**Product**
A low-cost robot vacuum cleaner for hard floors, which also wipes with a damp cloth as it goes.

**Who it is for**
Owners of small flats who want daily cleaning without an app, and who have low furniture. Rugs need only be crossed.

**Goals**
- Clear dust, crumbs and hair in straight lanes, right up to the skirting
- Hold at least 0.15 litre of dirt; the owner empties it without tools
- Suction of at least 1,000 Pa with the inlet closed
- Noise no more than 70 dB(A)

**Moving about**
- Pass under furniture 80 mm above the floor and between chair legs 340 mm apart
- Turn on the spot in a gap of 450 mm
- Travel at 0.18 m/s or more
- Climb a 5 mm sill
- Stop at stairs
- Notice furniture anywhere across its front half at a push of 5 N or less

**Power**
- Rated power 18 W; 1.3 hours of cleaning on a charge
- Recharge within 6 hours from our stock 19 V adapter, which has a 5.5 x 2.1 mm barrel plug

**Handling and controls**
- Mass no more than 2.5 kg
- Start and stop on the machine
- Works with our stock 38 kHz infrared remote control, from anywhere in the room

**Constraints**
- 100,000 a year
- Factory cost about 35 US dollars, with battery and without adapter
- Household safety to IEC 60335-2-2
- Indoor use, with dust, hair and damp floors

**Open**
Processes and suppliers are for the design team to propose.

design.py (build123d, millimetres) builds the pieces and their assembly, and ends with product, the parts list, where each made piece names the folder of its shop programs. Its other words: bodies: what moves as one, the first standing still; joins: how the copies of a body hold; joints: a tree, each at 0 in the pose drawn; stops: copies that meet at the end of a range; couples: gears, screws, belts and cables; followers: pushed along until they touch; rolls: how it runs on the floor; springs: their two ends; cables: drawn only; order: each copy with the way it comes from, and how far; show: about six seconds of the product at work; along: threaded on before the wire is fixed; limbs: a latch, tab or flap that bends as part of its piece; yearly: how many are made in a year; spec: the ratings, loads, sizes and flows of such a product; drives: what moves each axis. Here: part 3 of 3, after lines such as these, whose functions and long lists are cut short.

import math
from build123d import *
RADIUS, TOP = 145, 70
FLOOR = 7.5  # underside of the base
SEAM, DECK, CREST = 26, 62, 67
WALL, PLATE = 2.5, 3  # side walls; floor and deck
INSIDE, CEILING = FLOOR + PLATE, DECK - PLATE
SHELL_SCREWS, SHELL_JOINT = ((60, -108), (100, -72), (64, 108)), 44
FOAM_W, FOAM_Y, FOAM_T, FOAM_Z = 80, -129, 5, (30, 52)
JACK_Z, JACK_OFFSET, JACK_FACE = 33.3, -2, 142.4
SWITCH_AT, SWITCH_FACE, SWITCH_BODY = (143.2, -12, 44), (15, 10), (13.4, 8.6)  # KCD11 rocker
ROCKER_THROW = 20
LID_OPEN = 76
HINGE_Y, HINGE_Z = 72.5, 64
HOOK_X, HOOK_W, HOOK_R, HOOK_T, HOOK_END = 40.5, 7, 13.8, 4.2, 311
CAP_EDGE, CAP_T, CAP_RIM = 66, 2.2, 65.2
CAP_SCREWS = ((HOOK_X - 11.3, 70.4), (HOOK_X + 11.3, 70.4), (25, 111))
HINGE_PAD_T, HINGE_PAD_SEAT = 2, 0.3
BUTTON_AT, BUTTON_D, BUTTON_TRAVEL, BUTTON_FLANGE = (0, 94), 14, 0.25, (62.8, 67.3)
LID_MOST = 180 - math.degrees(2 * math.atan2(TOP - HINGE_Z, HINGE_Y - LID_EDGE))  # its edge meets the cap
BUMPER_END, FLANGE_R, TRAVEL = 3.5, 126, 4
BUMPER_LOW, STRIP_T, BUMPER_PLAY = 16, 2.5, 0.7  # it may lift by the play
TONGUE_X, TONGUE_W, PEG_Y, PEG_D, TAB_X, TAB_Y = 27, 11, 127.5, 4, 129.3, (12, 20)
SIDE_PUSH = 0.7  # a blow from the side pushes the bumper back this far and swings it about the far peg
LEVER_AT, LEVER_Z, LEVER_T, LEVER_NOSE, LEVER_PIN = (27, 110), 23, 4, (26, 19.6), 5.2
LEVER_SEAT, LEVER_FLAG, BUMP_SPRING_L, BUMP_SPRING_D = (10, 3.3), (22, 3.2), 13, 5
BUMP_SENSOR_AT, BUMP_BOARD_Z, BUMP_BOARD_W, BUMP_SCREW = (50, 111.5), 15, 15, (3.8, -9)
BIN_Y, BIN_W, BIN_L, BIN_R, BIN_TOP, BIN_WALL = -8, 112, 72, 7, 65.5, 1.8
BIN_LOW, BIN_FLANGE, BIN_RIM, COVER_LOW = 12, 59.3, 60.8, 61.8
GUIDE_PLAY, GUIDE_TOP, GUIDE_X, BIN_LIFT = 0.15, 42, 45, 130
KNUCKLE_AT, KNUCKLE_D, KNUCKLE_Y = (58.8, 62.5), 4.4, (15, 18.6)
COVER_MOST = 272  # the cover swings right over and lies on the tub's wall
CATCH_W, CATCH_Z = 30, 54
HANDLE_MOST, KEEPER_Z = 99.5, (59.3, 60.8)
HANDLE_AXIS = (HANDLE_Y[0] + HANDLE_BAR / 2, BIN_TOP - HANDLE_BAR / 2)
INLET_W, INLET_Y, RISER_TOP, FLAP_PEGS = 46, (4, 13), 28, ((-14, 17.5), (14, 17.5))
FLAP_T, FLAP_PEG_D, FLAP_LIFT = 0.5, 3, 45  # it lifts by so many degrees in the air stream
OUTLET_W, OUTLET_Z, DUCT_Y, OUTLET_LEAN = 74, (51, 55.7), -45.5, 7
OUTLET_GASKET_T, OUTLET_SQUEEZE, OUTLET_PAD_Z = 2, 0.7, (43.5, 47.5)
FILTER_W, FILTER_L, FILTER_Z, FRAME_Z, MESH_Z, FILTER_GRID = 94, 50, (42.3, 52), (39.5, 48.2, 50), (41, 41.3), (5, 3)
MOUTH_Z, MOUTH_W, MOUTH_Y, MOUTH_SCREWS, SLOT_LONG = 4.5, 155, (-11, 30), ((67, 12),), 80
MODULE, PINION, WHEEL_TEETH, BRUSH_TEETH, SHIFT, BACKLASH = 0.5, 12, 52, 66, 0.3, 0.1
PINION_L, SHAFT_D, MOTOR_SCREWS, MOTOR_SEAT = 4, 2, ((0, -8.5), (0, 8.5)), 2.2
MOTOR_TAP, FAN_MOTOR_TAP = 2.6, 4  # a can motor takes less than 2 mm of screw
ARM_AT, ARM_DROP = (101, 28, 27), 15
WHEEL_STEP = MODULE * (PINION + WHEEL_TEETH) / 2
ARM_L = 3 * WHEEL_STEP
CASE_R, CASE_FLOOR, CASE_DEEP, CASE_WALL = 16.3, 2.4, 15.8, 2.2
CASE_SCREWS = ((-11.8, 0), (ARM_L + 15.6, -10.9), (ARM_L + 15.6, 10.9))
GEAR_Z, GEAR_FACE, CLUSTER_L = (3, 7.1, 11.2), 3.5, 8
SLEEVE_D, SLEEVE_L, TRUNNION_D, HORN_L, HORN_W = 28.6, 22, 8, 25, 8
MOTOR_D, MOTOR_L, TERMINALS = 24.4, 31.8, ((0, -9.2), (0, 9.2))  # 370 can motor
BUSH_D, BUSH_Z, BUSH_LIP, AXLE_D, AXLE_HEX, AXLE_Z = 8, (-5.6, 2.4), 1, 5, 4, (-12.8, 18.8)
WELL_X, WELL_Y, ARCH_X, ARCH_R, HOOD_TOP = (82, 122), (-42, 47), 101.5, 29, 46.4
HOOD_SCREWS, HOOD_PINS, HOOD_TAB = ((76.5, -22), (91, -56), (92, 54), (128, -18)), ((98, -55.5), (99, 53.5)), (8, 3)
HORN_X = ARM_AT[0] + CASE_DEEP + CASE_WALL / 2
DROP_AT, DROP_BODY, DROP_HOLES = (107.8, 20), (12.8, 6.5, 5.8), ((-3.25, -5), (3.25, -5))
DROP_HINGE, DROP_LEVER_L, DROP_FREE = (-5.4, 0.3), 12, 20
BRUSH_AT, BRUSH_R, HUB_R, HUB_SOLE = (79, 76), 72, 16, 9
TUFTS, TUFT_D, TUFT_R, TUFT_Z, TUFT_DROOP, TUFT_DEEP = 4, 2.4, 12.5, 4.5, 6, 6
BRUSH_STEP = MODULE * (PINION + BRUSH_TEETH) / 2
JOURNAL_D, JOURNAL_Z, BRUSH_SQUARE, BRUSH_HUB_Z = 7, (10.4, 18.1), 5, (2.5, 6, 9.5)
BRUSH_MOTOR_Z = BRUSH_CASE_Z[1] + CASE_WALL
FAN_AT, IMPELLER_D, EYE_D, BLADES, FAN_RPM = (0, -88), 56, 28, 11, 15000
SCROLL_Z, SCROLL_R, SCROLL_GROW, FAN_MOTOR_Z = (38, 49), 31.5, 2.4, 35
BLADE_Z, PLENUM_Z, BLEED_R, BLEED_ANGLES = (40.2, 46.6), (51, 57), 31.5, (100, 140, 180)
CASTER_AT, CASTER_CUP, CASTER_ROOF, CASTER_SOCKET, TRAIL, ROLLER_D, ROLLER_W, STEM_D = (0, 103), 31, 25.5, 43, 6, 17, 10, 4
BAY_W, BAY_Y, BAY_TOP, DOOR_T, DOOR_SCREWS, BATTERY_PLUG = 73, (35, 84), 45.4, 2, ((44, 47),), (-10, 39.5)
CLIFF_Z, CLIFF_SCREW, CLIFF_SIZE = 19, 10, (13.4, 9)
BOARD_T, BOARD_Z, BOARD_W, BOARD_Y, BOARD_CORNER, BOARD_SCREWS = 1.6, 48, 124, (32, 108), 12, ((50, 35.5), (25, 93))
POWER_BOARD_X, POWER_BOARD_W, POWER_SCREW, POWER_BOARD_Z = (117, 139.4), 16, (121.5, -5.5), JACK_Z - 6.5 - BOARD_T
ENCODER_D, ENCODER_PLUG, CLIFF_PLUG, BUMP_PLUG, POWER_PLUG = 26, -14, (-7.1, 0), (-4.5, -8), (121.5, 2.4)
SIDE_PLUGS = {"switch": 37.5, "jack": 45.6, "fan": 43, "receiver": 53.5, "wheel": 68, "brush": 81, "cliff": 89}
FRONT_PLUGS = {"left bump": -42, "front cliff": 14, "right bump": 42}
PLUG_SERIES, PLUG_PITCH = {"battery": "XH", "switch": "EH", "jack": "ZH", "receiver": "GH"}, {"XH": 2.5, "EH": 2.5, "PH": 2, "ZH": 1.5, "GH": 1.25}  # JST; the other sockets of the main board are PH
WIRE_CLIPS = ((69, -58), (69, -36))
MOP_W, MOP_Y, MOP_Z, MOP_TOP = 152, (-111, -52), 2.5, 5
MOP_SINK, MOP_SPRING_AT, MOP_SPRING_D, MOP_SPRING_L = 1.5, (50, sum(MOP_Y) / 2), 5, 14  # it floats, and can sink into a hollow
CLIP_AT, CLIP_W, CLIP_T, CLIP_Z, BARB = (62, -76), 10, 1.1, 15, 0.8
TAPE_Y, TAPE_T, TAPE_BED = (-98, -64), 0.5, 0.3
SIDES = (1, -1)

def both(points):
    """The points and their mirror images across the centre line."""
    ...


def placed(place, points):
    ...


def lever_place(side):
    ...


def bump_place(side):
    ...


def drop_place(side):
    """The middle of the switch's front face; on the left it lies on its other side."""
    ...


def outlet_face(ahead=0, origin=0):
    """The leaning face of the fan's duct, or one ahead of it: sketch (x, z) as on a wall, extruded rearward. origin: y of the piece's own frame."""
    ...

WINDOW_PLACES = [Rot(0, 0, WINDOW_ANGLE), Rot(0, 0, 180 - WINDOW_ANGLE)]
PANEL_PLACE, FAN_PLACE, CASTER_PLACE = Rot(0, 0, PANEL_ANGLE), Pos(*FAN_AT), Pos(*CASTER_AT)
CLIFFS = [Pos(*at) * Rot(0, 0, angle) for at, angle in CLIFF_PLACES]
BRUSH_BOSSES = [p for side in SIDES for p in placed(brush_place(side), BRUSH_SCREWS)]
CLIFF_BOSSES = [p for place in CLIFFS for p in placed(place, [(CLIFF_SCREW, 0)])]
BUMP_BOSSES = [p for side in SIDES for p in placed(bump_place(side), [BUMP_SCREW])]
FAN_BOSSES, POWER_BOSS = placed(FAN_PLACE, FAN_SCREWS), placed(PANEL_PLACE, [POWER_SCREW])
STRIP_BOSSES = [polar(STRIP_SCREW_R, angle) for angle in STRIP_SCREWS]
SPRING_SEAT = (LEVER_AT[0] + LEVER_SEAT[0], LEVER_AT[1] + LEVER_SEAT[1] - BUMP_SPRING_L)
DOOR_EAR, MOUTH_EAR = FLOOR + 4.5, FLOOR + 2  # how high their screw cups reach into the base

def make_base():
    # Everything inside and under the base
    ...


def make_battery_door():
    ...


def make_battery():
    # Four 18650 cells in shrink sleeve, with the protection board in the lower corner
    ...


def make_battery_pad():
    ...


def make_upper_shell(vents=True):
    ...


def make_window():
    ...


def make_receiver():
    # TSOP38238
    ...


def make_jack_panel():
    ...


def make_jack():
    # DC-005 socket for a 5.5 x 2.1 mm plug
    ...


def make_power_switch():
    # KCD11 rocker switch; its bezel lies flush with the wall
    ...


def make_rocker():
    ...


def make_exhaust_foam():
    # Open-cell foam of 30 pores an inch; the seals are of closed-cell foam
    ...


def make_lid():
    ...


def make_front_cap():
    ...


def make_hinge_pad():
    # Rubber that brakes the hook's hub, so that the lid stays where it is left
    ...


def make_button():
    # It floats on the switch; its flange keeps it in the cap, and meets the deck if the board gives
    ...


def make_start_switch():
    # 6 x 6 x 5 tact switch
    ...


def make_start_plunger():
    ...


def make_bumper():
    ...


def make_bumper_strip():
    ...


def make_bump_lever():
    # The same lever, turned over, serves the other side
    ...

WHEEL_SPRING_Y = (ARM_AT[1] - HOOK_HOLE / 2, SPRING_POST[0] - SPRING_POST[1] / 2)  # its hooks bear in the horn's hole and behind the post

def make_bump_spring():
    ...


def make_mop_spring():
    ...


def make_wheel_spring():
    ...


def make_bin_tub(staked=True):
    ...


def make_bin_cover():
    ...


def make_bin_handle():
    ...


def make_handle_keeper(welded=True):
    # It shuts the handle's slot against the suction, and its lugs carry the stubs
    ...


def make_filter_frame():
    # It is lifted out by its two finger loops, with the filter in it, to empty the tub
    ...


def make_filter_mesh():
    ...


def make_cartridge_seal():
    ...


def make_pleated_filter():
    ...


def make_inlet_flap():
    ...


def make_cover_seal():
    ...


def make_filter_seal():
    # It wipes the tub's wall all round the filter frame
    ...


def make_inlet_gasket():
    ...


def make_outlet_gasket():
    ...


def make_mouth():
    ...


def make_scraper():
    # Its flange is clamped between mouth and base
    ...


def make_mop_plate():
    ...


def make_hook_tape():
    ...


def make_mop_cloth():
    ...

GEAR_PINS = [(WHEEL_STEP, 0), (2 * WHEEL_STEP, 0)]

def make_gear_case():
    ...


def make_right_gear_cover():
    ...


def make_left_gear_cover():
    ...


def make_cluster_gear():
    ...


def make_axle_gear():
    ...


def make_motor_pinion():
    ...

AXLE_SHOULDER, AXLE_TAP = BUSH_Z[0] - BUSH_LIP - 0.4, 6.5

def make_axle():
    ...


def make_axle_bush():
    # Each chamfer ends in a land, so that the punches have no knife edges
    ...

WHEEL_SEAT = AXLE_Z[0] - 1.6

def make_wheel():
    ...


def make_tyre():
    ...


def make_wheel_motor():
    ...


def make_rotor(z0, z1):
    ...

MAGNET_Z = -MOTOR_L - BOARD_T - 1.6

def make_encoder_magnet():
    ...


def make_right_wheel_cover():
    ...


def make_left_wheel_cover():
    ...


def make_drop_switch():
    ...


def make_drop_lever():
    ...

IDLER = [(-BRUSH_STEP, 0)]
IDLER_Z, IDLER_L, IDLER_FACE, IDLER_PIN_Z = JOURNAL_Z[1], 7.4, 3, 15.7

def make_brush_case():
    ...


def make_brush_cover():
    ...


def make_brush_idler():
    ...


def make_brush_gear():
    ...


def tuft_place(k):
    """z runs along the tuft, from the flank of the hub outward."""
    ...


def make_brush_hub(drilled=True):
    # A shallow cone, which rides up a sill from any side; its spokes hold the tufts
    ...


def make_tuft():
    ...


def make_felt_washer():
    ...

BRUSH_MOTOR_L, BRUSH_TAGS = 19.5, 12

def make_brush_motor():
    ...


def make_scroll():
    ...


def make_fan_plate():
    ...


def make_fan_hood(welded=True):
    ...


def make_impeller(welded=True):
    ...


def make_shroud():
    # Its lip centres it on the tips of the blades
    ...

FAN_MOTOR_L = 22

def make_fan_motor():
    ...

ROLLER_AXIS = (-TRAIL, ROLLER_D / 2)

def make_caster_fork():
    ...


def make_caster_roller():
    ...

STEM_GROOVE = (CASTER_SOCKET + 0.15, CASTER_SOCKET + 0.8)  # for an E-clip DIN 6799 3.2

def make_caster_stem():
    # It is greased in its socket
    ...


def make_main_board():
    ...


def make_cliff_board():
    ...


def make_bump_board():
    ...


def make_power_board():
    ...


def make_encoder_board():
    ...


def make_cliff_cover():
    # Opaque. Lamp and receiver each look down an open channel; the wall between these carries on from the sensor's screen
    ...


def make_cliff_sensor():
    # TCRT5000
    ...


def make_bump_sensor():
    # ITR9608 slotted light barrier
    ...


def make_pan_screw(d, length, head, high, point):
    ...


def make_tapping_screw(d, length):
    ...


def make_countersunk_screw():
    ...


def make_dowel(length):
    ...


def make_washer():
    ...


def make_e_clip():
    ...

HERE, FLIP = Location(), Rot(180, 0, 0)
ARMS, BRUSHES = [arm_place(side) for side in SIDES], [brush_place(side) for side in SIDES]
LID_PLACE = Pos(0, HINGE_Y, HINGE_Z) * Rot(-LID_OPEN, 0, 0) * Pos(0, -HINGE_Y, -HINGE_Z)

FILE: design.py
BRUSH_MOTOR_PLACE, BRUSH_PINION_Z = Pos(0, 0, BRUSH_MOTOR_Z) * FLIP, IDLER_Z + IDLER_L - IDLER_FACE - 0.3
ENCODER_PLACE = Pos(0, 0, -MOTOR_L) * FLIP
SPRING_Z, LEVER_TOP = ARM_AT[2] + HORN_L, LEVER_Z + LEVER_T / 2 + 0.3


def down(points, z):
    """Places of screws that go in from above."""
    return [Pos(x, y, z) for x, y in points]


def up(points, z):
    """Places of screws that go in from below."""
    return [Pos(x, y, z) * FLIP for x, y in points]


if __name__ == "__main__":
    short_screw, screw, long_screw, big_screw = *(make_tapping_screw(2.6, length) for length in (7, 8, 10)), make_tapping_screw(3, 12)
    motor_screw, wheel_screw, fan_screw = make_pan_screw(3, 4, 5.6, 2.4, 0.36), make_pan_screw(2, 6, 4, 1.6, 0.24), make_countersunk_screw()
    pin, idler_pin, hinge_pin, washer = make_dowel(16), make_dowel(12), make_dowel(8), make_washer()
    window, receiver, hinge_pad, tape = make_window(), make_receiver(), make_hinge_pad(), make_hook_tape()
    lever, bump_spring, bump_board, bump_sensor = make_bump_lever(), make_bump_spring(), make_bump_board(), make_bump_sensor()
    cliff_cover, cliff_board, cliff_sensor = make_cliff_cover(), make_cliff_board(), make_cliff_sensor()
    gear_case, cluster, axle_gear, pinion, axle, bush = make_gear_case(), make_cluster_gear(), make_axle_gear(), make_motor_pinion(), make_axle(), make_axle_bush()
    wheel, tyre, wheel_spring, wheel_motor = make_wheel(), make_tyre(), make_wheel_spring(), make_wheel_motor()
    wheel_rotor, magnet, encoder = make_rotor(MAGNET_Z - 2.5, GEAR_Z[0] + PINION_L), make_encoder_magnet(), make_encoder_board()
    brush_case, brush_cover, idler, brush_gear = make_brush_case(), make_brush_cover(), make_brush_idler(), make_brush_gear()
    brush_motor, brush_rotor = make_brush_motor(), make_rotor(2.05 - BRUSH_MOTOR_L, BRUSH_MOTOR_Z - BRUSH_PINION_Z)
    hub, tuft, felt = make_brush_hub(), make_tuft(), make_felt_washer()
    drop_switch, drop_lever, mop_spring = make_drop_switch(), make_drop_lever(), make_mop_spring()
    assembly = Compound(children=[
        HERE * make_base(),  # Base-1
        HERE * make_upper_shell(),  # Upper shell-1
        HERE * make_front_cap(),  # Front cap-1
        LID_PLACE * make_lid(),  # Lid-1
        *[Pos(side * HOOK_X, HINGE_Y, TOP - CAP_T + HINGE_PAD_SEAT - HINGE_PAD_T) * hinge_pad for side in SIDES],  # Hinge pad
        HERE * make_button(),  # Start button-1
        *[place * window for place in WINDOW_PLACES],  # Infrared window
        *[place * receiver for place in WINDOW_PLACES],  # Remote receiver
        PANEL_PLACE * make_jack_panel(),  # Jack panel-1
        PANEL_PLACE * make_jack(),  # Charging jack-1
        PANEL_PLACE * Pos(0, 0, POWER_BOARD_Z) * make_power_board(),  # Power board-1
        HERE * make_power_switch(),  # Power switch-1
        HERE * make_rocker(),  # Switch rocker-1
        HERE * make_bumper(),  # Bumper-1
        HERE * make_bumper_strip(),  # Bumper strip-1
        *[lever_place(side) * lever for side in SIDES],  # Bump lever
        *[Pos(x, y, LEVER_Z) * Rot(-90, 0, 0) * bump_spring for x, y in both([SPRING_SEAT])],  # Bump spring
        *[place * washer for place in down(both([LEVER_AT]), LEVER_TOP)],  # Lever washer
        *[bump_place(side) * bump_board for side in SIDES],  # Bump board
        *[bump_place(side) * Pos(0, 0, BOARD_T) * bump_sensor for side in SIDES],  # Bump sensor
        *[place * cliff_cover for place in CLIFFS],  # Cliff cover
        *[place * Pos(0, 0, CLIFF_Z) * cliff_board for place in CLIFFS],  # Cliff board

        *[place * Pos(0, 0, CLIFF_Z) * cliff_sensor for place in CLIFFS],  # Cliff sensor
        Pos(0, 0, BOARD_Z) * make_main_board(),  # Main board-1
        Pos(*BUTTON_AT, BOARD_Z + BOARD_T) * make_start_switch(),  # Start switch-1
        Pos(*BUTTON_AT, BOARD_Z + BOARD_T) * make_start_plunger(),  # Start plunger-1
        HERE * make_battery(),  # Battery-1
        Pos(0, 0, FLOOR + DOOR_T) * make_battery_pad(),  # Battery pad-1
        HERE * make_battery_door(),  # Battery door-1
        HERE * make_bin_tub(),  # Bin tub-1
        HERE * make_bin_cover(),  # Bin cover-1
        HERE * make_bin_handle(),  # Bin handle-1
        HERE * make_handle_keeper(),  # Handle keeper-1
        *[Pos(KNUCKLE_AT[0], BIN_Y + side * KNUCKLE_Y[1], KNUCKLE_AT[1]) * Rot(90 * side, 0, 0) * hinge_pin for side in SIDES],  # Bin hinge pin
        Pos(0, 0, BIN_RIM) * make_cover_seal(),  # Cover seal-1
        HERE * make_filter_frame(),  # Filter frame-1
        Pos(0, 0, FRAME_Z[2]) * make_filter_seal(),  # Filter seal-1
        Pos(0, 0, MESH_Z[0]) * make_filter_mesh(),  # Filter mesh-1
        Pos(0, 0, MESH_Z[1]) * make_cartridge_seal(),  # Cartridge seal-1
        HERE * make_pleated_filter(),  # Pleated filter-1
        Pos(0, 0, RISER_TOP) * make_inlet_flap(),  # Inlet flap-1
        Pos(0, 0, INSIDE) * make_inlet_gasket(),  # Inlet gasket-1
        outlet_face(OUTLET_GASKET_T).location * make_outlet_gasket(),  # Outlet gasket-1
        HERE * make_mouth(),  # Suction mouth-1
        HERE * make_scraper(),  # Scraper-1
        HERE * make_mop_plate(),  # Wiping plate-1
        *[place * mop_spring for place in down(both([MOP_SPRING_AT]), MOP_TOP)],  # Wiping spring
        *[Pos(0, y, MOP_Z + TAPE_BED - TAPE_T) * tape for y in TAPE_Y],  # Hook tape
        HERE * make_mop_cloth(),  # Wiping cloth-1
        *[arm * gear_case for arm in ARMS],  # Gear case
        ARMS[0] * make_right_gear_cover(),  # Right gear cover-1
        ARMS[1] * make_left_gear_cover(),  # Left gear cover-1
        *[arm * wheel_motor for arm in ARMS],  # Wheel motor
        *[arm * wheel_rotor for arm in ARMS],  # Wheel rotor
        *[arm * ENCODER_PLACE * encoder for arm in ARMS],  # Encoder board
        *[arm * Pos(0, 0, MAGNET_Z) * magnet for arm in ARMS],  # Encoder magnet
        *[arm * Pos(0, 0, GEAR_Z[0] - 0.2) * pinion for arm in ARMS],  # Motor pinion
        *[arm * Pos(*at, z) * cluster for at, z in zip(GEAR_PINS, GEAR_Z) for arm in ARMS],  # Cluster gear
        *[arm * Pos(*at, 1) * pin for at in GEAR_PINS for arm in ARMS],  # Gear pin
        *[arm * Pos(ARM_L, 0, GEAR_Z[2]) * axle_gear for arm in ARMS],  # Axle gear
        *[arm * Pos(ARM_L, 0) * axle for arm in ARMS],  # Axle
        *[arm * Pos(ARM_L, 0) * bush for arm in ARMS],  # Axle bush
        *[arm * Pos(ARM_L, 0) * wheel for arm in ARMS],  # Wheel
        *[arm * Pos(ARM_L, 0) * tyre for arm in ARMS],  # Tyre
        *[arm * Pos(ARM_L, 0, WHEEL_SEAT) * FLIP * wheel_screw for arm in ARMS],  # Wheel screw
        HERE * make_right_wheel_cover(),  # Right wheel cover-1
        HERE * make_left_wheel_cover(),  # Left wheel cover-1
        *[drop_place(side) * drop_switch for side in SIDES],  # Drop switch
        *[drop_place(side) * drop_lever for side in SIDES],  # Drop lever
        *[Pos(side * HORN_X, WHEEL_SPRING_Y[0], SPRING_Z) * Rot(90, 0, 0) * wheel_spring for side in SIDES],  # Wheel spring
        *[brush * brush_case for brush in BRUSHES],  # Brush case
        *[brush * brush_cover for brush in BRUSHES],  # Brush cover
        *[brush * BRUSH_MOTOR_PLACE * brush_motor for brush in BRUSHES],  # Brush motor
        *[brush * BRUSH_MOTOR_PLACE * brush_rotor for brush in BRUSHES],  # Brush rotor
        *[brush * Pos(0, 0, BRUSH_PINION_Z) * pinion for brush in BRUSHES],  # Motor pinion
        *[brush * Pos(*IDLER[0], IDLER_Z) * idler for brush in BRUSHES],  # Brush idler
        *[brush * Pos(*IDLER[0], IDLER_PIN_Z) * idler_pin for brush in BRUSHES],  # Idler pin
        *[brush * brush_gear for brush in BRUSHES],  # Brush gear
        *[brush * Pos(0, 0, BRUSH_HUB_Z[2]) * felt for brush in BRUSHES],  # Felt washer
        *[brush * hub for brush in BRUSHES],  # Brush hub
        *[brush * tuft_place(k) * tuft for brush in BRUSHES for k in range(TUFTS)],  # Tuft
        FAN_PLACE * make_scroll(),  # Fan scroll-1
        FAN_PLACE * make_fan_plate(),  # Fan inlet plate-1
        FAN_PLACE * make_fan_hood(),  # Fan hood-1
        FAN_PLACE * make_impeller(),  # Impeller-1
        FAN_PLACE * make_shroud(),  # Impeller shroud-1
        FAN_PLACE * Pos(0, 0, FAN_MOTOR_Z) * make_fan_motor(),  # Fan motor-1
        FAN_PLACE * Pos(0, 0, FAN_MOTOR_Z) * make_rotor(4.05 - FAN_MOTOR_L, 10),  # Fan rotor-1
        *[FAN_PLACE * place * fan_screw for place in down(MOTOR_SCREWS, SCROLL_Z[0])],  # Fan motor screw
        Pos(0, FOAM_Y, 0) * Rot(90, 0, 0) * make_exhaust_foam(),  # Exhaust foam-1
        CASTER_PLACE * make_caster_fork(),  # Caster fork-1
        CASTER_PLACE * make_caster_stem(),  # Caster stem-1
        CASTER_PLACE * Pos(0, 0, STEM_GROOVE[0]) * make_e_clip(),  # Caster clip-1
        CASTER_PLACE * Pos(0, *ROLLER_AXIS) * Rot(0, 90, 0) * make_caster_roller(),  # Caster roller-1
        CASTER_PLACE * Pos(-8, *ROLLER_AXIS) * Rot(0, 90, 0) * pin,  # Roller pin-1
        *[arm * place * motor_screw for arm in ARMS for place in down(MOTOR_SCREWS, MOTOR_SEAT)],  # Motor screw
        *[brush * place * motor_screw for brush in BRUSHES for place in up(MOTOR_SCREWS, BRUSH_MOTOR_Z - MOTOR_SEAT)],  # Motor screw
        *[arm * place * long_screw for arm in ARMS for place in down(CASE_SCREWS, CASE_DEEP + CASE_WALL)],  # Gearbox screw
        *[place * long_screw for place in down(both(HOOD_SCREWS), ARM_AT[2] + HOOD_TAB[1])],  # Wheel cover screw
        *[place * long_screw for place in down(both(BOARD_SCREWS), BOARD_Z + BOARD_T) + down(POWER_BOSS, POWER_BOARD_Z + BOARD_T) + down(CLIFF_BOSSES, CLIFF_Z + BOARD_T)],  # Board screw
        *[place * short_screw for place in down(BUMP_BOSSES, BUMP_BOARD_Z + BOARD_T)],  # Bump board screw
        *[place * screw for place in down(both([LEVER_AT]), LEVER_TOP + 0.5)],  # Lever screw
        *[place * screw for place in up(both(CAP_SCREWS), CEILING)],  # Cap screw
        *[place * long_screw for place in up(STRIP_BOSSES, BUMPER_LOW - STRIP_T)],  # Strip screw
        *[place * screw for place in up(both(DOOR_SCREWS), DOOR_EAR - 2.1)],  # Door screw
        *[place * screw for place in up(both(MOUTH_SCREWS), MOUTH_EAR - 2.1)],  # Mouth screw
        *[place * screw for place in up(both([BRUSH_AT]), BRUSH_HUB_Z[1] - 1.3)],  # Brush screw
        *[place * big_screw for place in down(BRUSH_BOSSES, BRUSH_MOTOR_Z)],  # Brush unit screw
        *[place * big_screw for place in down(FAN_BOSSES, PLENUM_Z[0])],  # Fan screw
        *[place * big_screw for place in up(both(SHELL_SCREWS), SHELL_JOINT - WALL)],  # Shell screw
    ])


# The product

WHITE, BLACK, SMOKED, NATURAL = "#f2f2f2 plastic", "#1c1c1c plastic", "#323232 plastic", "#e9e6da plastic"
HOUSING, ACETAL, FILLED = "PC-ABS", "acetal (POM)", "PA6-GF30"
X, Y, Z, BACK, LEFT, BELOW = [1, 0, 0], [0, 1, 0], [0, 0, 1], [0, -1, 0], [-1, 0, 0], [0, 0, -1]
MADE = {
    "Base": (HOUSING, BLACK), "Upper shell": (HOUSING, WHITE), "Front cap": ("PC", WHITE), "Lid": (HOUSING, WHITE), "Bumper": (HOUSING, WHITE), "Bumper strip": (HOUSING, BLACK),
    "Hinge pad": ("rubber NBR", "grey rubber"), "Start button": ("PC", "clear"), "Infrared window": ("PC", "#555555 plastic"), "Jack panel": (HOUSING, BLACK),
    "Bump lever": (ACETAL, NATURAL), "Bump spring": ("spring steel", "steel"), "Wheel spring": ("spring steel", "steel"), "Wiping spring": ("spring steel", "steel"), "Cliff cover": (HOUSING, BLACK),
    "Main board": ("FR4", "green plastic"), "Power board": ("FR4", "green plastic"), "Bump board": ("FR4", "green plastic"), "Cliff board": ("FR4", "green plastic"), "Encoder board": ("FR4", "green plastic"),
    "Battery pad": ("foam", "black foam"), "Battery door": (HOUSING, BLACK),
    "Bin tub": ("PC", SMOKED), "Bin cover": ("PC", SMOKED), "Bin handle": ("PC", "#383838 plastic"), "Handle keeper": ("PC", SMOKED), "Cover seal": ("foam", "black foam"), "Filter frame": (HOUSING, "grey plastic"),
    "Filter seal": ("foam", "black foam"), "Cartridge seal": ("foam", "black foam"), "Filter mesh": ("fabric", "white fabric"), "Inlet flap": ("silicone", "grey rubber"), "Inlet gasket": ("foam", "black foam"), "Outlet gasket": ("foam", "black foam"), "Exhaust foam": ("foam", "grey foam"),
    "Suction mouth": (HOUSING, "grey plastic"), "Scraper": ("TPE", "grey rubber"), "Wiping plate": (HOUSING, BLACK), "Wiping cloth": ("fabric", "light grey fabric"),
    "Gear case": (FILLED, BLACK), "Right gear cover": (FILLED, BLACK), "Left gear cover": (FILLED, BLACK), "Right wheel cover": (HOUSING, BLACK), "Left wheel cover": (HOUSING, BLACK),
    "Motor pinion": (ACETAL, NATURAL), "Cluster gear": ("PA6", NATURAL), "Axle gear": (ACETAL, NATURAL), "Axle": ("cold-heading steel C10C", "steel"), "Axle bush": ("sintered bronze", "bronze"),
    "Wheel": (HOUSING, BLACK), "Tyre": ("TPE", "black rubber"),
    "Brush case": (HOUSING, BLACK), "Brush cover": (HOUSING, BLACK), "Brush idler": ("PA6", NATURAL), "Brush gear": (ACETAL, NATURAL), "Felt washer": ("felt", "grey felt"), "Brush hub": ("PP", BLACK),
    "Fan scroll": (HOUSING, BLACK), "Fan inlet plate": (HOUSING, BLACK), "Fan hood": (HOUSING, BLACK), "Impeller": (HOUSING, "grey plastic"), "Impeller shroud": (HOUSING, "grey plastic"),
    "Caster fork": (ACETAL, BLACK), "Caster roller": ("PA6", NATURAL), "Caster stem": ("cold-heading steel C10C", "steel"),
}
pieces = {name: {"folder": name.lower().replace(" ", "_"), "material": material, "finish": finish} for name, (material, finish) in MADE.items()}
pieces["Axle"]["threads"] = [{"male": False, "d": 2, "pitch": 0.4, "from": [0, 0, AXLE_Z[0]], "to": [0, 0, AXLE_Z[0] + AXLE_TAP]}]
pieces["Inlet flap"]["flexible"] = True
for name in ("Bin tub", "Right wheel cover", "Left wheel cover", "Impeller", "Fan hood", "Handle keeper"):
    pieces[name]["set"] = True  # pegs are hot-staked over flap and switches; the ridges of the ultrasonic welds melt

for can, rotor, name, grams, tap in (("Wheel motor", "Wheel rotor", "DC motor 370, 12 V 2.5 W 6000 rpm, knurled shaft at both ends", (51, 1), MOTOR_TAP),
                                     ("Brush motor", "Brush rotor", "DC motor 500, 12 V 1 W 5000 rpm, knurled shaft", (44, 0.6), MOTOR_TAP),
                                     ("Fan motor", "Fan rotor", f"brushless motor 28 x 22 with driver, 14.4 V 11 W {FAN_RPM} rpm, knurled shaft", (51, 0.7), FAN_MOTOR_TAP)):
    pieces[can] = {"bought": name, "material": "steel", "finish": "zinc steel", "grams": grams[0],
                   "threads": [{"male": False, "d": 3, "pitch": 0.5, "from": [x, y, 0], "to": [x, y, -tap]} for x, y in MOTOR_SCREWS]}
    pieces[rotor] = {"bought": name, "material": "steel", "finish": "steel", "grams": grams[1]}
for name, (bought, material, finish, grams) in {
    "Battery": ("lithium-ion pack 4 x 18650, 14.4 V 1800 mAh, with protection board and thermistor", "steel", "blue plastic", 185),
    "Power switch": ("rocker switch KCD11, 3 A", "PA6", "#c8c8c8 plastic", 1.5), "Switch rocker": ("rocker switch KCD11, 3 A", "PA6", "#b4b4b4 plastic", 0.4),
    "Start switch": ("tact switch 6 x 6 x 5", "PA6", BLACK, 0.2), "Start plunger": ("tact switch 6 x 6 x 5", "PA6", BLACK, 0.05),
    "Drop switch": ("microswitch D2F-01FL with hinge lever, 30 V 0.1 A", "PBT-GF30", BLACK, 0.5), "Drop lever": ("microswitch D2F-01FL with hinge lever, 30 V 0.1 A", "stainless steel 304", "steel", 0.1),
    "Charging jack": ("barrel socket DC-005 for a 5.5 x 2.1 plug, 24 V 2 A", "PBT-GF30", BLACK, 1.3), "Remote receiver": ("infrared receiver TSOP38238, 3.3 V", "PC", BLACK, 0.3),
    "Cliff sensor": ("reflective infrared sensor TCRT5000", "PC", BLACK, 0.3), "Bump sensor": ("slotted light barrier ITR9608", "PC", BLACK, 0.7),
    "Encoder magnet": ("bonded ferrite magnet disc 10 x 2 x 2.5, 8 poles", "PA6", "dark grey plastic", 0.7),
    "Pleated filter": ("pleated HEPA filter cartridge 94 x 50 x 10, grade E10", "card", "white card", 12), "Hook tape": ("hook-and-loop tape 12 mm, self-adhesive", "fabric", "black fabric", 0.6),
    "Tuft": ("tuft of nylon bristles", "PA6", BLACK, 0.15),
    "Roller pin": ("knurled pin 2 x 16, nickel-plated", "steel", "steel", 0.4), "Bin hinge pin": ("knurled pin 2 x 8, nickel-plated", "steel", "steel", 0.2),
}.items():
    pieces[name] = {"bought": bought, "material": material, "finish": finish, "grams": grams}
pieces["Tuft"]["flexible"] = True
# The M2 and M3 screws carry a locking patch, which their standard names leave out
for bought, names in {
    "TAPPING 2.6x10": ("Gearbox screw", "Wheel cover screw", "Board screw", "Strip screw"), "TAPPING 2.6x7": ("Bump board screw",),
    "TAPPING 2.6x8": ("Lever screw", "Cap screw", "Door screw", "Mouth screw", "Brush screw"),
    "TAPPING 3x12": ("Brush unit screw", "Fan screw", "Shell screw"), "ISO7045 M3x4": ("Motor screw",), "ISO7045 M2x6": ("Wheel screw",), "ISO10642 M3x6": ("Fan motor screw",),
    "ISO2338 2x16": ("Gear pin",), "ISO2338 2x12": ("Idler pin",), "ISO7089 M3": ("Lever washer",), "DIN6799 3.2": ("Caster clip",),
}.items():
    pieces.update({name: {"bought": bought} for name in names})


def copies(name, *numbers):
    return [f"{name}-{n}" for n in numbers]


def span(name, first, last):
    return copies(name, *range(first, last + 1))


def put(what, way=None, travel=None, **more):
    return {"put": [what] if isinstance(what, str) else what, **({"from": way, "travel": travel} if way else {}), **more}


def hinge(name, on, at, axis, **more):
    return {"name": name, "type": "hinge", "on": on, "moves": name, "at": list(at), "axis": axis, **more}


def slide(name, on, at, axis, **more):
    return {**hinge(name, on, at, axis, **more), "type": "slide"}


WHEEL_RATIO, BRUSH_RATIO, BUMPER_SWING = WHEEL_TEETH / PINION, BRUSH_TEETH / PINION, math.degrees(SIDE_PUSH / TONGUE_X)
bodies = {
    "chassis": ["Base-1"], "lid": ["Lid-1"], "button": ["Start button-1", "Start plunger-1"], "rocker": ["Switch rocker-1"],
    "bumper": ["Bumper-1", "Bumper strip-1", *span("Strip screw", 1, 4)], "fan": ["Fan rotor-1", "Impeller-1", "Impeller shroud-1"],
    "caster": ["Caster fork-1", "Caster stem-1", "Caster clip-1", "Roller pin-1"], "roller": ["Caster roller-1"],
    "bin": ["Bin tub-1", "Filter frame-1", "Filter seal-1", "Filter mesh-1", "Cartridge seal-1", "Pleated filter-1", "Inlet flap-1", "Cover seal-1"],
    "bin cover": ["Bin cover-1", "Handle keeper-1", *copies("Bin hinge pin", 1, 2)], "bin handle": ["Bin handle-1"],
    "wiper": ["Wiping plate-1", "Wiping cloth-1", *copies("Hook tape", 1, 2)],
}
joints = [
    hinge("lid", "chassis", (0, HINGE_Y, HINGE_Z), LEFT, range=[-LID_OPEN, LID_MOST - LID_OPEN], holds_by=["Hinge pad-1", "Lid-1"]),
    slide("button", "chassis", (*BUTTON_AT, TOP), BELOW, range=[0, BUTTON_TRAVEL], holds_by=["Start switch-1", "Start plunger-1"]),  # the switch's own spring lifts it
    hinge("rocker", "chassis", (SWITCH_AT[0] - 1.5, *SWITCH_AT[1:]), Z, range=[0, ROCKER_THROW], holds_by=["Power switch-1", "Switch rocker-1"]),
    {**slide("bumper", "chassis", (0, PEG_Y + SIDE_PUSH, SEAM), BACK, holds_by="load"), "type": "turn-slide", "about": Z,  # the bump springs push it forward again, through their levers
     "range": {"slide": [0, TRAVEL], "turn": [-BUMPER_SWING, BUMPER_SWING]}, "after": {"bumper.slide": SIDE_PUSH}},
    hinge("fan", "chassis", (*FAN_AT, FAN_MOTOR_Z), Z),
    hinge("caster", "chassis", (*CASTER_AT, CASTER_ROOF), Z),
    hinge("roller", "caster", (0, CASTER_AT[1] - TRAIL, ROLLER_D / 2), LEFT),
    slide("bin", "chassis", (0, BIN_Y, BIN_LOW), Z, range=[0, BIN_LIFT], comes_out=True, holds_by="hand", after={"lid": LID_MOST - LID_OPEN}),  # at home, the outlet gasket grips it
    hinge("bin cover", "bin", (KNUCKLE_AT[0], BIN_Y, KNUCKLE_AT[1]), Y, range=[0, COVER_MOST], holds_by="hand", after={"lid": LID_MOST - LID_OPEN, "bin": BIN_LIFT, "catch": 10}),
    hinge("bin handle", "bin cover", (0, *HANDLE_AXIS), X, range=[0, HANDLE_MOST], holds_by="hand"),
    slide("wiper", "chassis", (0, CLIP_AT[1], FLOOR), Z, range=[-MOP_SINK, FLOOR - MOP_TOP], lifted=True),
]
stops = [
    {"joint": "lid", "at": -LID_OPEN, "between": ["Lid-1", "Upper shell-1"]}, {"joint": "lid", "at": LID_MOST - LID_OPEN, "between": ["Lid-1", "Front cap-1"]},
    *[{"joint": "bumper.slide", "at": at, "between": ["Bumper strip-1", "Base-1"]} for at in (0, TRAVEL)],
    {"joint": "button", "at": BUTTON_TRAVEL, "between": ["Start plunger-1", "Start switch-1"]}, {"joint": "bin handle", "at": HANDLE_MOST, "between": ["Bin handle-1", "Bin cover-1"]},
    {"joint": "bin", "at": 0, "between": ["Bin tub-1", "Base-1"]}, {"joint": "bin cover", "at": COVER_MOST, "between": ["Bin cover-1", "Bin tub-1"]},
    {"joint": "wiper", "at": FLOOR - MOP_TOP, "between": ["Wiping plate-1", "Base-1"]}, *[{"joint": "wiper", "at": -MOP_SINK, "between": [clip, "Base-1"]} for clip in ("right clip", "left clip")],
]
joins = [
    *[[pad, "Front cap-1", "glue"] for pad in copies("Hinge pad", 1, 2)], ["Power switch-1", "Upper shell-1", "snap"], ["Charging jack-1", "Power board-1", "solder"], ["Start switch-1", "Main board-1", "solder"],
    *[[f"Cliff sensor-{n}", f"Cliff board-{n}", "solder"] for n in (1, 2, 3)], ["Battery pad-1", "Battery door-1", "glue"],
    ["Cover seal-1", "Bin tub-1", "glue"], ["Filter mesh-1", "Filter frame-1", "glue"], ["Filter seal-1", "Filter frame-1", "glue"], ["Filter frame-1", "Bin tub-1", "rests"], 
    ["Cartridge seal-1", "Filter mesh-1", "glue"], ["Pleated filter-1", "Cartridge seal-1", "rests"], ["Bin tub-1", "Inlet flap-1", "stake"],
    *[[pin, "Bin cover-1", "press"] for pin in copies("Bin hinge pin", 1, 2)], ["Inlet gasket-1", "Base-1", "glue"], ["Exhaust foam-1", "Base-1", "glue"],
    ["Outlet gasket-1", "Fan inlet plate-1", "glue"], ["Outlet gasket-1", "Fan hood-1", "glue"],
    *[join for tape in copies("Hook tape", 1, 2) for join in ([tape, "Wiping plate-1", "glue"], [tape, "Wiping cloth-1", "sew"])],
    ["Impeller shroud-1", "Impeller-1", "weld"], ["Fan hood-1", "Fan inlet plate-1", "weld"], ["Handle keeper-1", "Bin cover-1", "weld"],  # ultrasonic
    ["Impeller-1", "Fan rotor-1", "press"], ["Caster stem-1", "Caster fork-1", "press"], ["Roller pin-1", "Caster fork-1", "press"],
]
limbs = [
    {"name": "catch", "of": "Bin cover-1", "box": [[-BIN_W / 2 - 10, BIN_Y - CATCH_W / 2 - 1, CATCH_Z - 3], [-BIN_W / 2 - 0.2, BIN_Y + CATCH_W / 2 + 1, BIN_TOP - 4.5]],
     "at": [-BIN_W / 2 - 4, BIN_Y, BIN_TOP - 4.5], "axis": Y, "range": [0, 10]},
    {"name": "flap", "of": "Inlet flap-1", "box": [[-INLET_W / 2 - 3, INLET_Y[0] - 3, -0.1], [INLET_W / 2 + 3, INLET_Y[1] + 1.5, 0.6]], "at": [0, INLET_Y[1] + 1.5, RISER_TOP + 0.25], "axis": LEFT, "range": [0, FLAP_LIFT]},
]
couples, followers, springs, units, drop_in = [], [], [], [], []
drives = [{"joint": "fan", "by": ["Fan motor-1", "Fan rotor-1"], "rated": 0.005, "peak": 0.012, "speed": FAN_RPM * 6}]

for n, (side, hand) in enumerate(zip(SIDES, ("right", "left")), 1):
    one = lambda name, k=0: f"{name}-{n + k}"
    cover, hood, out, inward = f"{hand.title()} gear cover-1", f"{hand.title()} wheel cover-1", [side, 0, 0], [-side, 0, 0]
    arm, wheel, first, second, rotor, brush, idler, brush_rotor, lever = (f"{hand} {name}" for name in ("arm", "wheel", "first gear", "second gear", "wheel rotor", "brush", "brush idler", "brush rotor", "bump lever"))
    tufts, case_screws = span("Tuft", TUFTS * (n - 1) + 1, TUFTS * n), span("Gearbox screw", 3 * n - 2, 3 * n)
    shaft = lambda k: (side * ARM_AT[0], ARM_AT[1] - k * WHEEL_STEP, ARM_AT[2])
    bx, by, drop, seat = side * BRUSH_AT[0], BRUSH_AT[1], f"{hand} drop lever", (side * MOP_SPRING_AT[0], MOP_SPRING_AT[1])
    bodies.update({
        arm: [one("Gear case"), cover, one("Wheel motor"), one("Encoder board"), one("Gear pin"), one("Gear pin", 2), one("Axle bush"), *span("Motor screw", 2 * n - 1, 2 * n), *case_screws],
        wheel: [one("Wheel"), one("Tyre"), one("Axle"), one("Axle gear"), one("Wheel screw")], second: [one("Cluster gear", 2)], first: [one("Cluster gear")],
        rotor: [one("Wheel rotor"), one("Motor pinion"), one("Encoder magnet")],
        brush: [one("Brush gear"), one("Brush hub"), one("Brush screw"), one("Felt washer"), *tufts], idler: [one("Brush idler")], brush_rotor: [one("Brush rotor"), one("Motor pinion", 2)], lever: [one("Bump lever")],
        drop: [one("Drop lever")],
    })
    joints += [
        hinge(arm, "chassis", shaft(0), X, range=[0, ARM_DROP], lifted=True),
        *[hinge(name, arm, shaft(k), LEFT) for k, name in ((3, wheel), (2, second), (1, first), (0, rotor))],
        *[hinge(name, "chassis", (bx - side * reach, by, IDLER_Z), [0, 0, side]) for name, reach in ((brush, 0), (idler, BRUSH_STEP), (brush_rotor, 0))],
        hinge(lever, "chassis", (side * LEVER_AT[0], LEVER_AT[1], LEVER_Z), [0, 0, -side], range=[0, 13]),
        hinge(drop, "chassis", (drop_place(side) * Pos(*DROP_HINGE)).position, [0, 0, -side], range=[0, DROP_FREE]),
    ]
    stops += [{"joint": arm, "at": at, "between": [cover, hood]} for at in (0, ARM_DROP)]
    couples += [{"follows": follows, "drive": drive, "ratio": -ratio, "between": between} for follows, drive, ratio, between in (
        (second, wheel, WHEEL_RATIO, [one("Cluster gear", 2), one("Axle gear")]), (first, second, WHEEL_RATIO, [one("Cluster gear"), one("Cluster gear", 2)]), (rotor, first, WHEEL_RATIO, [one("Motor pinion"), one("Cluster gear")]),
        (idler, brush, BRUSH_RATIO, [one("Brush idler"), one("Brush gear")]), (brush_rotor, idler, BRUSH_RATIO, [one("Motor pinion", 2), one("Brush idler")]))]
    followers += [{"joint": lever, "between": [one("Bump lever"), "Bumper-1"], "toward": -1}, {"joint": drop, "between": [one("Drop lever"), cover], "toward": -1}]
    limbs.append({"name": f"{hand} clip", "of": "Wiping plate-1", "at": [side * (CLIP_AT[0] - CLIP_T / 2), CLIP_AT[1], MOP_TOP], "axis": [0, -side, 0], "range": [0, 4],
                  "box": [[side * CLIP_AT[0] - 2, CLIP_AT[1] - CLIP_W / 2 - 1, MOP_TOP + 0.1], [side * CLIP_AT[0] + 2, CLIP_AT[1] + CLIP_W / 2 + 1, CLIP_Z + MOP_SINK + 4]]})
    springs += [
        {"copy": one("Wheel spring"), "from": [arm, [side * HORN_X, WHEEL_SPRING_Y[0], SPRING_Z]], "to": ["chassis", [side * HORN_X, WHEEL_SPRING_Y[1], SPRING_Z]]},
        {"copy": one("Bump spring"), "from": ["chassis", [side * SPRING_SEAT[0], SPRING_SEAT[1], LEVER_Z]], "to": [lever, [side * SPRING_SEAT[0], SPRING_SEAT[1] + BUMP_SPRING_L, LEVER_Z]]},
        {"copy": one("Wiping spring"), "from": ["wiper", [*seat, MOP_TOP]], "to": ["chassis", [*seat, MOP_TOP + MOP_SPRING_L]]},
    ]
    # Wheel: 2 mN m rated and 5 peak at the motor, 81 to 1, 70% through the gears. Brush: 1.3 and 3 mN m, 30 to 1, 80%.
    drives += [{"joint": wheel, "by": [one("Wheel motor"), one("Wheel rotor")], "rated": 0.11, "peak": 0.28, "speed": round(6000 * 6 / WHEEL_RATIO**3)},
               {"joint": brush, "by": [one("Brush motor"), one("Brush rotor")], "rated": 0.03, "peak": 0.07, "speed": round(5000 * 6 / BRUSH_RATIO**2)}]
    joins += [
        [one("Motor pinion"), one("Wheel rotor"), "press"], [one("Encoder magnet"), one("Wheel rotor"), "press"], [one("Encoder board"), one("Wheel motor"), "solder"], [one("Axle bush"), one("Gear case"), "press"],
        [one("Axle gear"), one("Axle"), "press"], [one("Tyre"), one("Wheel"), "overmould"],
        [one("Motor pinion", 2), one("Brush rotor"), "press"], *[[tuft, one("Brush hub"), "press"] for tuft in tufts],  # each tuft is driven in with an anchor wire
        [one("Bump sensor"), one("Bump board"), "solder"], [one("Remote receiver"), one("Infrared window"), "glue"], [hood, one("Drop switch"), "stake"],
    ]
    way = lambda place, v: [round(c, 4) for c in ((place * Pos(*v)).position - place.position)]
    units += [
        {"group": f"{hand} motor", "steps": [put([one("Wheel motor"), one("Wheel rotor")]), put(one("Encoder board"), inward, 12), put(one("Encoder magnet"), inward, 8)]},
        {"group": f"{hand} tyred wheel", "steps": [put(one("Wheel")), put(one("Tyre"), in_place="poured")]},  # injected round the wheel
        {"group": f"{hand} wheel unit", "steps": [
            put(one("Gear case")), put(one("Axle bush"), out, 25), put([one("Gear pin"), one("Gear pin", 2)], out, 20), put(f"@{hand} motor", inward, 35), put(span("Motor screw", 2 * n - 1, 2 * n), out, 20),
            put(one("Motor pinion"), out, 16), put(one("Axle"), out, 32), put(one("Cluster gear"), out, 18), put(one("Cluster gear", 2), out, 15), put(one("Axle gear"), out, 12), put(cover, out, 12), put(case_screws, out, 12),
            put(f"@{hand} tyred wheel", inward, 25), put(one("Wheel screw"), inward, 12)]},
        {"group": f"{hand} switched cover", "steps": [put(hood), put([one("Drop switch"), one("Drop lever")], Z, 15)]},
        {"group": f"{hand} brush motor", "steps": [put(one("Brush cover")), put([one("Brush motor"), one("Brush rotor")], Z, 12), put(span("Motor screw", 2 * n + 3, 2 * n + 4), BELOW, 10), put(one("Motor pinion", 2), BELOW, 8)]},
        {"group": f"{hand} brush unit", "steps": [put(one("Brush case")), put(one("Idler pin"), Z, 15), put(one("Brush gear"), Z, 25), put(one("Brush idler"), Z, 14), put(f"@{hand} brush motor", Z, 12)]},
        {"group": f"{hand} side brush", "steps": [put(one("Brush hub")), *[put(tuft, way(BRUSHES[n - 1] * tuft_place(k), Z), 10) for k, tuft in enumerate(tufts)]]},
        {"group": f"{hand} bump board", "steps": [put(one("Bump board")), put(one("Bump sensor"), Z, 8)]},
        {"group": f"{hand} sprung lever", "steps": [put(one("Bump lever")), put(one("Bump spring"), BACK, 8)]},
        {"group": f"{hand} window", "steps": [put(one("Infrared window")), put(one("Remote receiver"), way(WINDOW_PLACES[n - 1], LEFT), 10)]},
    ]
    drop_in += [
        put(f"@{hand} bump board", Z, 45), put(one("Bump board screw"), Z, 45), put(f"@{hand} sprung lever", Z, 40), put(one("Lever washer"), Z, 30), put(one("Lever screw"), Z, 35),
        put(f"@{hand} wheel unit", Z, 60), put(f"@{hand} switched cover", Z, 40), put(copies("Wheel cover screw", n, n + 2, n + 4, n + 6), Z, 45), put(one("Wheel spring"), Z, 15),
        put(f"@{hand} brush unit", Z, 55), put(span("Brush unit screw", 3 * n - 2, 3 * n), Z, 45), put(f"@{hand} window", Z, 40),
    ]

order = [
    *units,
    *[{"group": f"cliff unit {n}", "steps": [put(f"Cliff board-{n}"), put(f"Cliff sensor-{n}", BELOW, 8), put(f"Cliff cover-{n}", BELOW, 12)]} for n in (1, 2, 3)],
    {"group": "caster unit", "steps": [put("Caster fork-1"), put("Caster stem-1", BELOW, 46), put("Caster roller-1", BELOW, 18), put("Roller pin-1", X, 24)]},
    {"group": "fan wheel", "steps": [put("Impeller-1"), put("Impeller shroud-1", Z, 8)]},
    {"group": "fan duct", "steps": [put("Fan inlet plate-1"), put("Fan hood-1", Z, 10), put("Outlet gasket-1", Y, 8)]},
    {"group": "fan unit", "steps": [put("Fan scroll-1"), put(["Fan motor-1", "Fan rotor-1"], BELOW, 18), put(copies("Fan motor screw", 1, 2), Z, 20), put("@fan wheel", Z, 15), put("@fan duct", Z, 10)]},
    {"group": "power inlet", "steps": [put("Power board-1"), put("Charging jack-1", Z, 8), put("Jack panel-1", way(PANEL_PLACE, X), 10)]},
    {"group": "controller", "steps": [put("Main board-1"), put(["Start switch-1", "Start plunger-1"], Z, 8)]},
    {"group": "hinged cap", "steps": [put("Front cap-1"), put(copies("Hinge pad", 1, 2), BELOW, 10), put("Start button-1", BELOW, 15),
                                      put("Lid-1", BELOW, 15, turn={"at": [0, HINGE_Y, HINGE_Z], "axis": X, "angle": LID_OPEN})]},
    {"group": "top", "steps": [put("Upper shell-1"), put(["Power switch-1", "Switch rocker-1"], X, 20), put("@hinged cap", Z, 20), put(span("Cap screw", 1, 6), BELOW, 45)]},
    {"group": "padded door", "steps": [put("Battery door-1"), put("Battery pad-1", Z, 8)]},
    {"group": "nozzle", "steps": [put("Suction mouth-1"), put("Scraper-1", Z, 12)]},
    {"group": "wiper", "steps": [put("Wiping plate-1"), put(copies("Hook tape", 1, 2), BELOW, 5), put("Wiping cloth-1", BELOW, 5), put(copies("Wiping spring", 1, 2), Z, 18)]},
    {"group": "filter", "steps": [put("Filter frame-1"), put("Filter seal-1", Z, 15), put("Filter mesh-1", Z, 24), put("Cartridge seal-1", Z, 24), put("Pleated filter-1", Z, 24)]},
    {"group": "handled cover", "steps": [put("Bin cover-1"), put("Bin handle-1", BELOW, 65, turn={"at": [0, *HANDLE_AXIS], "axis": X, "angle": 90}), put("Handle keeper-1", BELOW, 15)]},

    {"group": "dust bin", "steps": [put("Bin tub-1"), put("Inlet flap-1", Z, 40), put("@filter", Z, 28), put("Cover seal-1", Z, 8), put("@handled cover", Z, 18), put("Bin hinge pin-1", Y, 28), put("Bin hinge pin-2", BACK, 28)]},
    put("Base-1"), put("@caster unit", BELOW, 40), put("Caster clip-1", LEFT, 10), put("Inlet gasket-1", Z, 42),
    *[put(f"@cliff unit {n}", Z, 45) for n in (1, 2, 3)], put(span("Board screw", 6, 8), Z, 40),
    *drop_in,
    put("@power inlet", Z, 40), put("Board screw-5", Z, 45), put("@fan unit", Z, 50), put(span("Fan screw", 1, 3), Z, 25), put("Exhaust foam-1", Z, 35),
    put("@controller", Z, 15), put(span("Board screw", 1, 4), Z, 20),
    put("@top", Z, 45), put(span("Shell screw", 1, 6), BELOW, 58),
    put("Bumper-1", Y, 145), put("Bumper strip-1", BELOW, 18), put(span("Strip screw", 1, 4), BELOW, 24),
    put("Battery-1", BELOW, 48), put("@padded door", BELOW, 15), put(copies("Door screw", 1, 2), BELOW, 20), put("@nozzle", BELOW, 14), put(copies("Mouth screw", 1, 2), BELOW, 18),
    put(copies("Felt washer", 1, 2), BELOW, 12), put("@right side brush", BELOW, 12), put("@left side brush", BELOW, 12), put(copies("Brush screw", 1, 2), BELOW, 15),
    put("@wiper", BELOW, 20), put("@dust bin", Z, 58),
]

# Rails. PACK: the battery, 14.4 V, fused at 2 A. VM: PACK behind the rocker switch, 1.15 A while cleaning; the rocker stops every drive.
# CHARGE: the adapter at the jack, 19 V, fused at 0.5 A. A CN3704 charges from it at 0.36 A up to 16.8 V and reads the pack's thermistor, all without the controller.
# +3V3: a TPS54202 on the main board, fed by VM or CHARGE, 0.25 A; it stops below 11 V. Two AO3401A switch it on to
# SENSORS (encoders, bump sensors and the cliff receivers; off in standby) and LAMPS (the cliff lamps; pulsed, so that daylight is subtracted).
# Wheel motors and their Hall encoders: a DRV8870 each (0.33 A limit, which guards the gears) and two interrupt inputs, by the six-core wheel leads.
# Wheel-drop switches: a digital input each, by two-core leads in the wheels' plugs. They open when a wheel drops, so that a broken lead stops the robot too.
# Brush motors: an AO3400A each, over a 1 ohm shunt that an analogue input watches (0.08 A running, 0.3 A jammed), by the brush leads.
# Fan: VM (0.76 A), speed and tacho lines, by the fan lead.
# Cliff sensors: three analogue inputs. Bump sensors and remote receivers: two digital inputs each. All by their three-core leads.
# Battery with its thermistor, jack and rocker switch: by their own leads. Those of battery and switch have a loop, so that pack and shell come away first.
# Every lead has a JST plug at the main board. Battery, switch, jack and receivers each have a series of their own, so that their leads fit no other socket within reach.
PLUG_Z = BOARD_Z + BOARD_T + 2.6
POWER, SIGNAL = ("red", "black"), ("red", "white", "black")


def lead(d, colours, start, *points, side=1, ends_on="chassis", pins=None):
    """Twisted wires along points (place, direction), as on the right side. The two ends also give the step from pin 1 to pin 2.
    On the left the pins count the other way, as its sockets are turned and not mirrored. pins: where the wires end, if not pin to pin."""
    count, wires = len(colours), []
    for k, (colour, pin) in enumerate(zip(colours, pins or range(1, count + 1))):
        across, through = Vector(start[2]), []
        for n, (at, way, *step) in enumerate((start, *points)):
            way = Vector(way).normalized()
            across = (across - way * across.dot(way) + way.cross(Vector(0.1, 0.1, 0.1))).normalized()
            twist = across.rotate(Axis((0, 0, 0), way), side * 360 * k / count + 60 * n) * (d / 2 / math.sin(math.pi / count))
            place = Vector(at) + (Vector(step[0]) * side * ((pin if n else k + 1) - (count + 1) / 2) if step else twist)
            through.append([ends_on if n == len(points) else "chassis", *([round(side * v.X, 2), round(v.Y, 2), round(v.Z, 2)] for v in (place, way))])
        wires.append({"d": d, "finish": f"{colour} rubber", "through": through})
    return wires


def side_plug(name, pins_apart=1):
    return (BOARD_W / 2, SIDE_PLUGS[name], PLUG_Z), X, (0, pins_apart * PLUG_PITCH[PLUG_SERIES.get(name, "PH")], 0)


def front_plug(name):
    return (FRONT_PLUGS[name], BOARD_Y[1], PLUG_Z), Y, (-PLUG_PITCH["PH"], 0, 0)


def top_plug(place, at, z, step=(0, 1.5)):
    (x, y), (x1, y1) = placed(place, [at, (at[0] + step[0], at[1] + step[1])])
    return (x, y, z + BOARD_T + 4.3), BELOW, (x1 - x, y1 - y, 0)


def corridor(x, z):
    """Past the bin well, over the wheel motor, and down through both clips."""
    return [((x, ARM_AT[1] - 8, PLUG_Z - 6), (0, -1, -0.5)), *[((cx, cy, z), BACK) for cx, cy in reversed(WIRE_CLIPS)]]


cables = [
    *lead(1.2, SIGNAL, ((*BATTERY_PLUG, BOARD_Z - 5.8), BELOW, (PLUG_PITCH[PLUG_SERIES["battery"]], 0, 0)), ((-1, 40, 32), X), ((20, 40, 31.5), X), ((26, 40.5, 37.5), Z), ((20, 42, 43.4), LEFT),
          ((4, 47.3, 41.9), (-1, 0.5, -0.3), (0, 0.8, 1))),
    *lead(1.3, ("red", "red"), side_plug("switch"), ((92, SIDE_PLUGS["switch"], PLUG_Z + 0.6), X), ((101, 28.5, PLUG_Z), BACK), ((92, 19.5, PLUG_Z - 1), LEFT), ((83, 28.5, PLUG_Z - 2.5), Y),
          ((92, SIDE_PLUGS["switch"], PLUG_Z - 3.2), X), ((112, SIDE_PLUGS["switch"], PLUG_Z), X), ((125, 24, PLUG_Z), BACK), ((129, -5, PLUG_Z + 1), BACK),
          ((SWITCH_AT[0] - 13, SWITCH_AT[1] - 2, SWITCH_AT[2] + 1.8), BELOW, (0, 4, 0))),
    *lead(1.1, POWER, side_plug("jack"), ((70, SIDE_PLUGS["jack"] - 8, PLUG_Z - 3), (0, -1, -0.2)), *corridor(70, INSIDE + 3), ((80, -66, 19), (1, 0, 0.5)), ((98, -61, 36), (0.7, 0.3, 1)), ((105, -58, 45), (1, 1, 0)),
          top_plug(PANEL_PLACE, POWER_PLUG, POWER_BOARD_Z + 1.4, (PLUG_PITCH["PH"], 0))),
    *lead(1.1, ("red", "blue", "yellow", "black"), side_plug("fan"), ((71, SIDE_PLUGS["fan"] - 9, PLUG_Z - 2), (0, -1, -0.2)), *corridor(70.5, INSIDE + 3), ((58, -66, 19), (-1, -0.2, 0.1)),
          ((14, FAN_AT[1], 18), LEFT, (0, 1.2, 0)), side=-1),
    *lead(0.9, SIGNAL, front_plug("front cliff"), ((8, 121, PLUG_Z - 6), (-0.7, 0.6, -1)), top_plug(CLIFFS[0], CLIFF_PLUG, CLIFF_Z)),
]
for side, hand in zip(SIDES, ("right", "left")):
    cables += [
        *lead(0.9, ("red", "orange", "yellow", "white", "blue", "black"), side_plug("wheel"), ((75, 59, PLUG_Z), (0.2, -1, -0.3)), ((71, 51.5, 39), (-0.4, -0.1, -1)),
              ((ARM_AT[0] - MOTOR_L - BOARD_T - 2, ARM_AT[1] - ENCODER_PLUG, ARM_AT[2]), BACK, (0, 0, -1.25)), side=side, ends_on=f"{hand} arm"),
        *lead(0.9, ("green", "black"), side_plug("wheel", 7), ((80, 65, PLUG_Z + 1.3), (1, -0.6, 0.1)), ((100, 48, PLUG_Z + 2), (0.6, -1, 0)), ((106, 30, PLUG_Z + 2.1), BACK), ((107.8, 14, PLUG_Z + 2.1), BACK),
              ((DROP_AT[0], DROP_AT[1] - DROP_BODY[1] - 3, HOOD_TOP + DROP_BODY[2] / 2 + 0.4), BELOW, (10.16, 0, 0)), side=side),
        *lead(1.1, POWER, side_plug("brush"), ((BRUSH_AT[0] + BRUSH_TAGS, BRUSH_AT[1], BRUSH_MOTOR_Z + BRUSH_MOTOR_L + 1.8), X, (0, 6, 0)), side=side, pins=(1, 2)[::side]),  # the left motor runs backward
        *lead(0.9, SIGNAL, side_plug("cliff"), ((96, 85, PLUG_Z), (1, -0.4, 0)), ((112, 59, 46), (0.4, -0.8, -0.7)), top_plug(CLIFFS[1], CLIFF_PLUG, CLIFF_Z), side=side),
        *lead(0.9, SIGNAL, side_plug("receiver"), ((76, 42, PLUG_Z - 3), (0, -1, -0.1)), *corridor(74.5, INSIDE + 6.5), ((80, -66, 23), (1, 0, 0.3)), ((98, -63.5, 31), (1, 0.1, 0.6)), ((113, -62, 42), (1, 0.3, 0.3)), ((124.5, -50, 43), (0.7, 1, 0)),
              top_plug(WINDOW_PLACES[0], (JACK_FACE - 6.4, 0), JACK_Z - 9.2, (0, 1.8)), side=side, pins=(3, 1, 2)),  # TSOP38238: 1 output, 2 ground, 3 supply
        *lead(0.9, SIGNAL, front_plug(f"{hand} bump"), ((side * 44, BOARD_Y[1] + 7, PLUG_Z - 7), BELOW), top_plug(bump_place(side), BUMP_PLUG, BUMP_BOARD_Z)),
    ]

product = {
    "name": "Slim round robot vacuum cleaner",
    "yearly": 100000,
    "pieces": pieces, "bodies": bodies, "joins": joins, "joints": joints, "stops": stops, "couples": couples, "followers": followers, "springs": springs, "limbs": limbs, "drives": drives, "cables": cables, "order": order,
    "rolls": {"along": Y, "wheels": [["right wheel", "Tyre-1"], ["left wheel", "Tyre-2"], ["roller", "Caster roller-1"]]},
    "show": [
        {"move": {"bin handle": 90}, "seconds": 0.5}, {"move": {"bin handle": 0}, "seconds": 0.5}, {"move": {"lid": -LID_OPEN}, "seconds": 1},
        {"move": {"roll": 400, "right brush": 2000, "left brush": 2000, "fan": 18000, "flap": FLAP_LIFT}, "seconds": 2, "steady": True},
        {"move": {"bumper.slide": TRAVEL}, "seconds": 0.3}, {"move": {"bumper.slide": 0, "roll": 200, "right brush": 3000, "left brush": 3000, "fan": 27000}, "seconds": 1},
        {"move": {"lid": 0, "flap": 0}, "seconds": 1},
    ],
    "spec": {"grams": 2200, "size": [2 * RADIUS, 2 * RADIUS, None], "volts": 14.4, "watts": 18, "run_hours": 1.3,
             "flows": [{"of": "air", "in": [0, sum(INLET_Y) / 2, MOUTH_Z + 1], "out": [0, BIN_Y, RISER_TOP + 5], "open": {"flap": FLAP_LIFT}, "bore": 6},
                       {"of": "air", "in": [0, BIN_Y - BIN_L / 2 + 7, sum(OUTLET_Z) / 2], "out": [24, FOAM_Y + 2.5, sum(SCROLL_Z) / 2], "bore": 4}]},
}
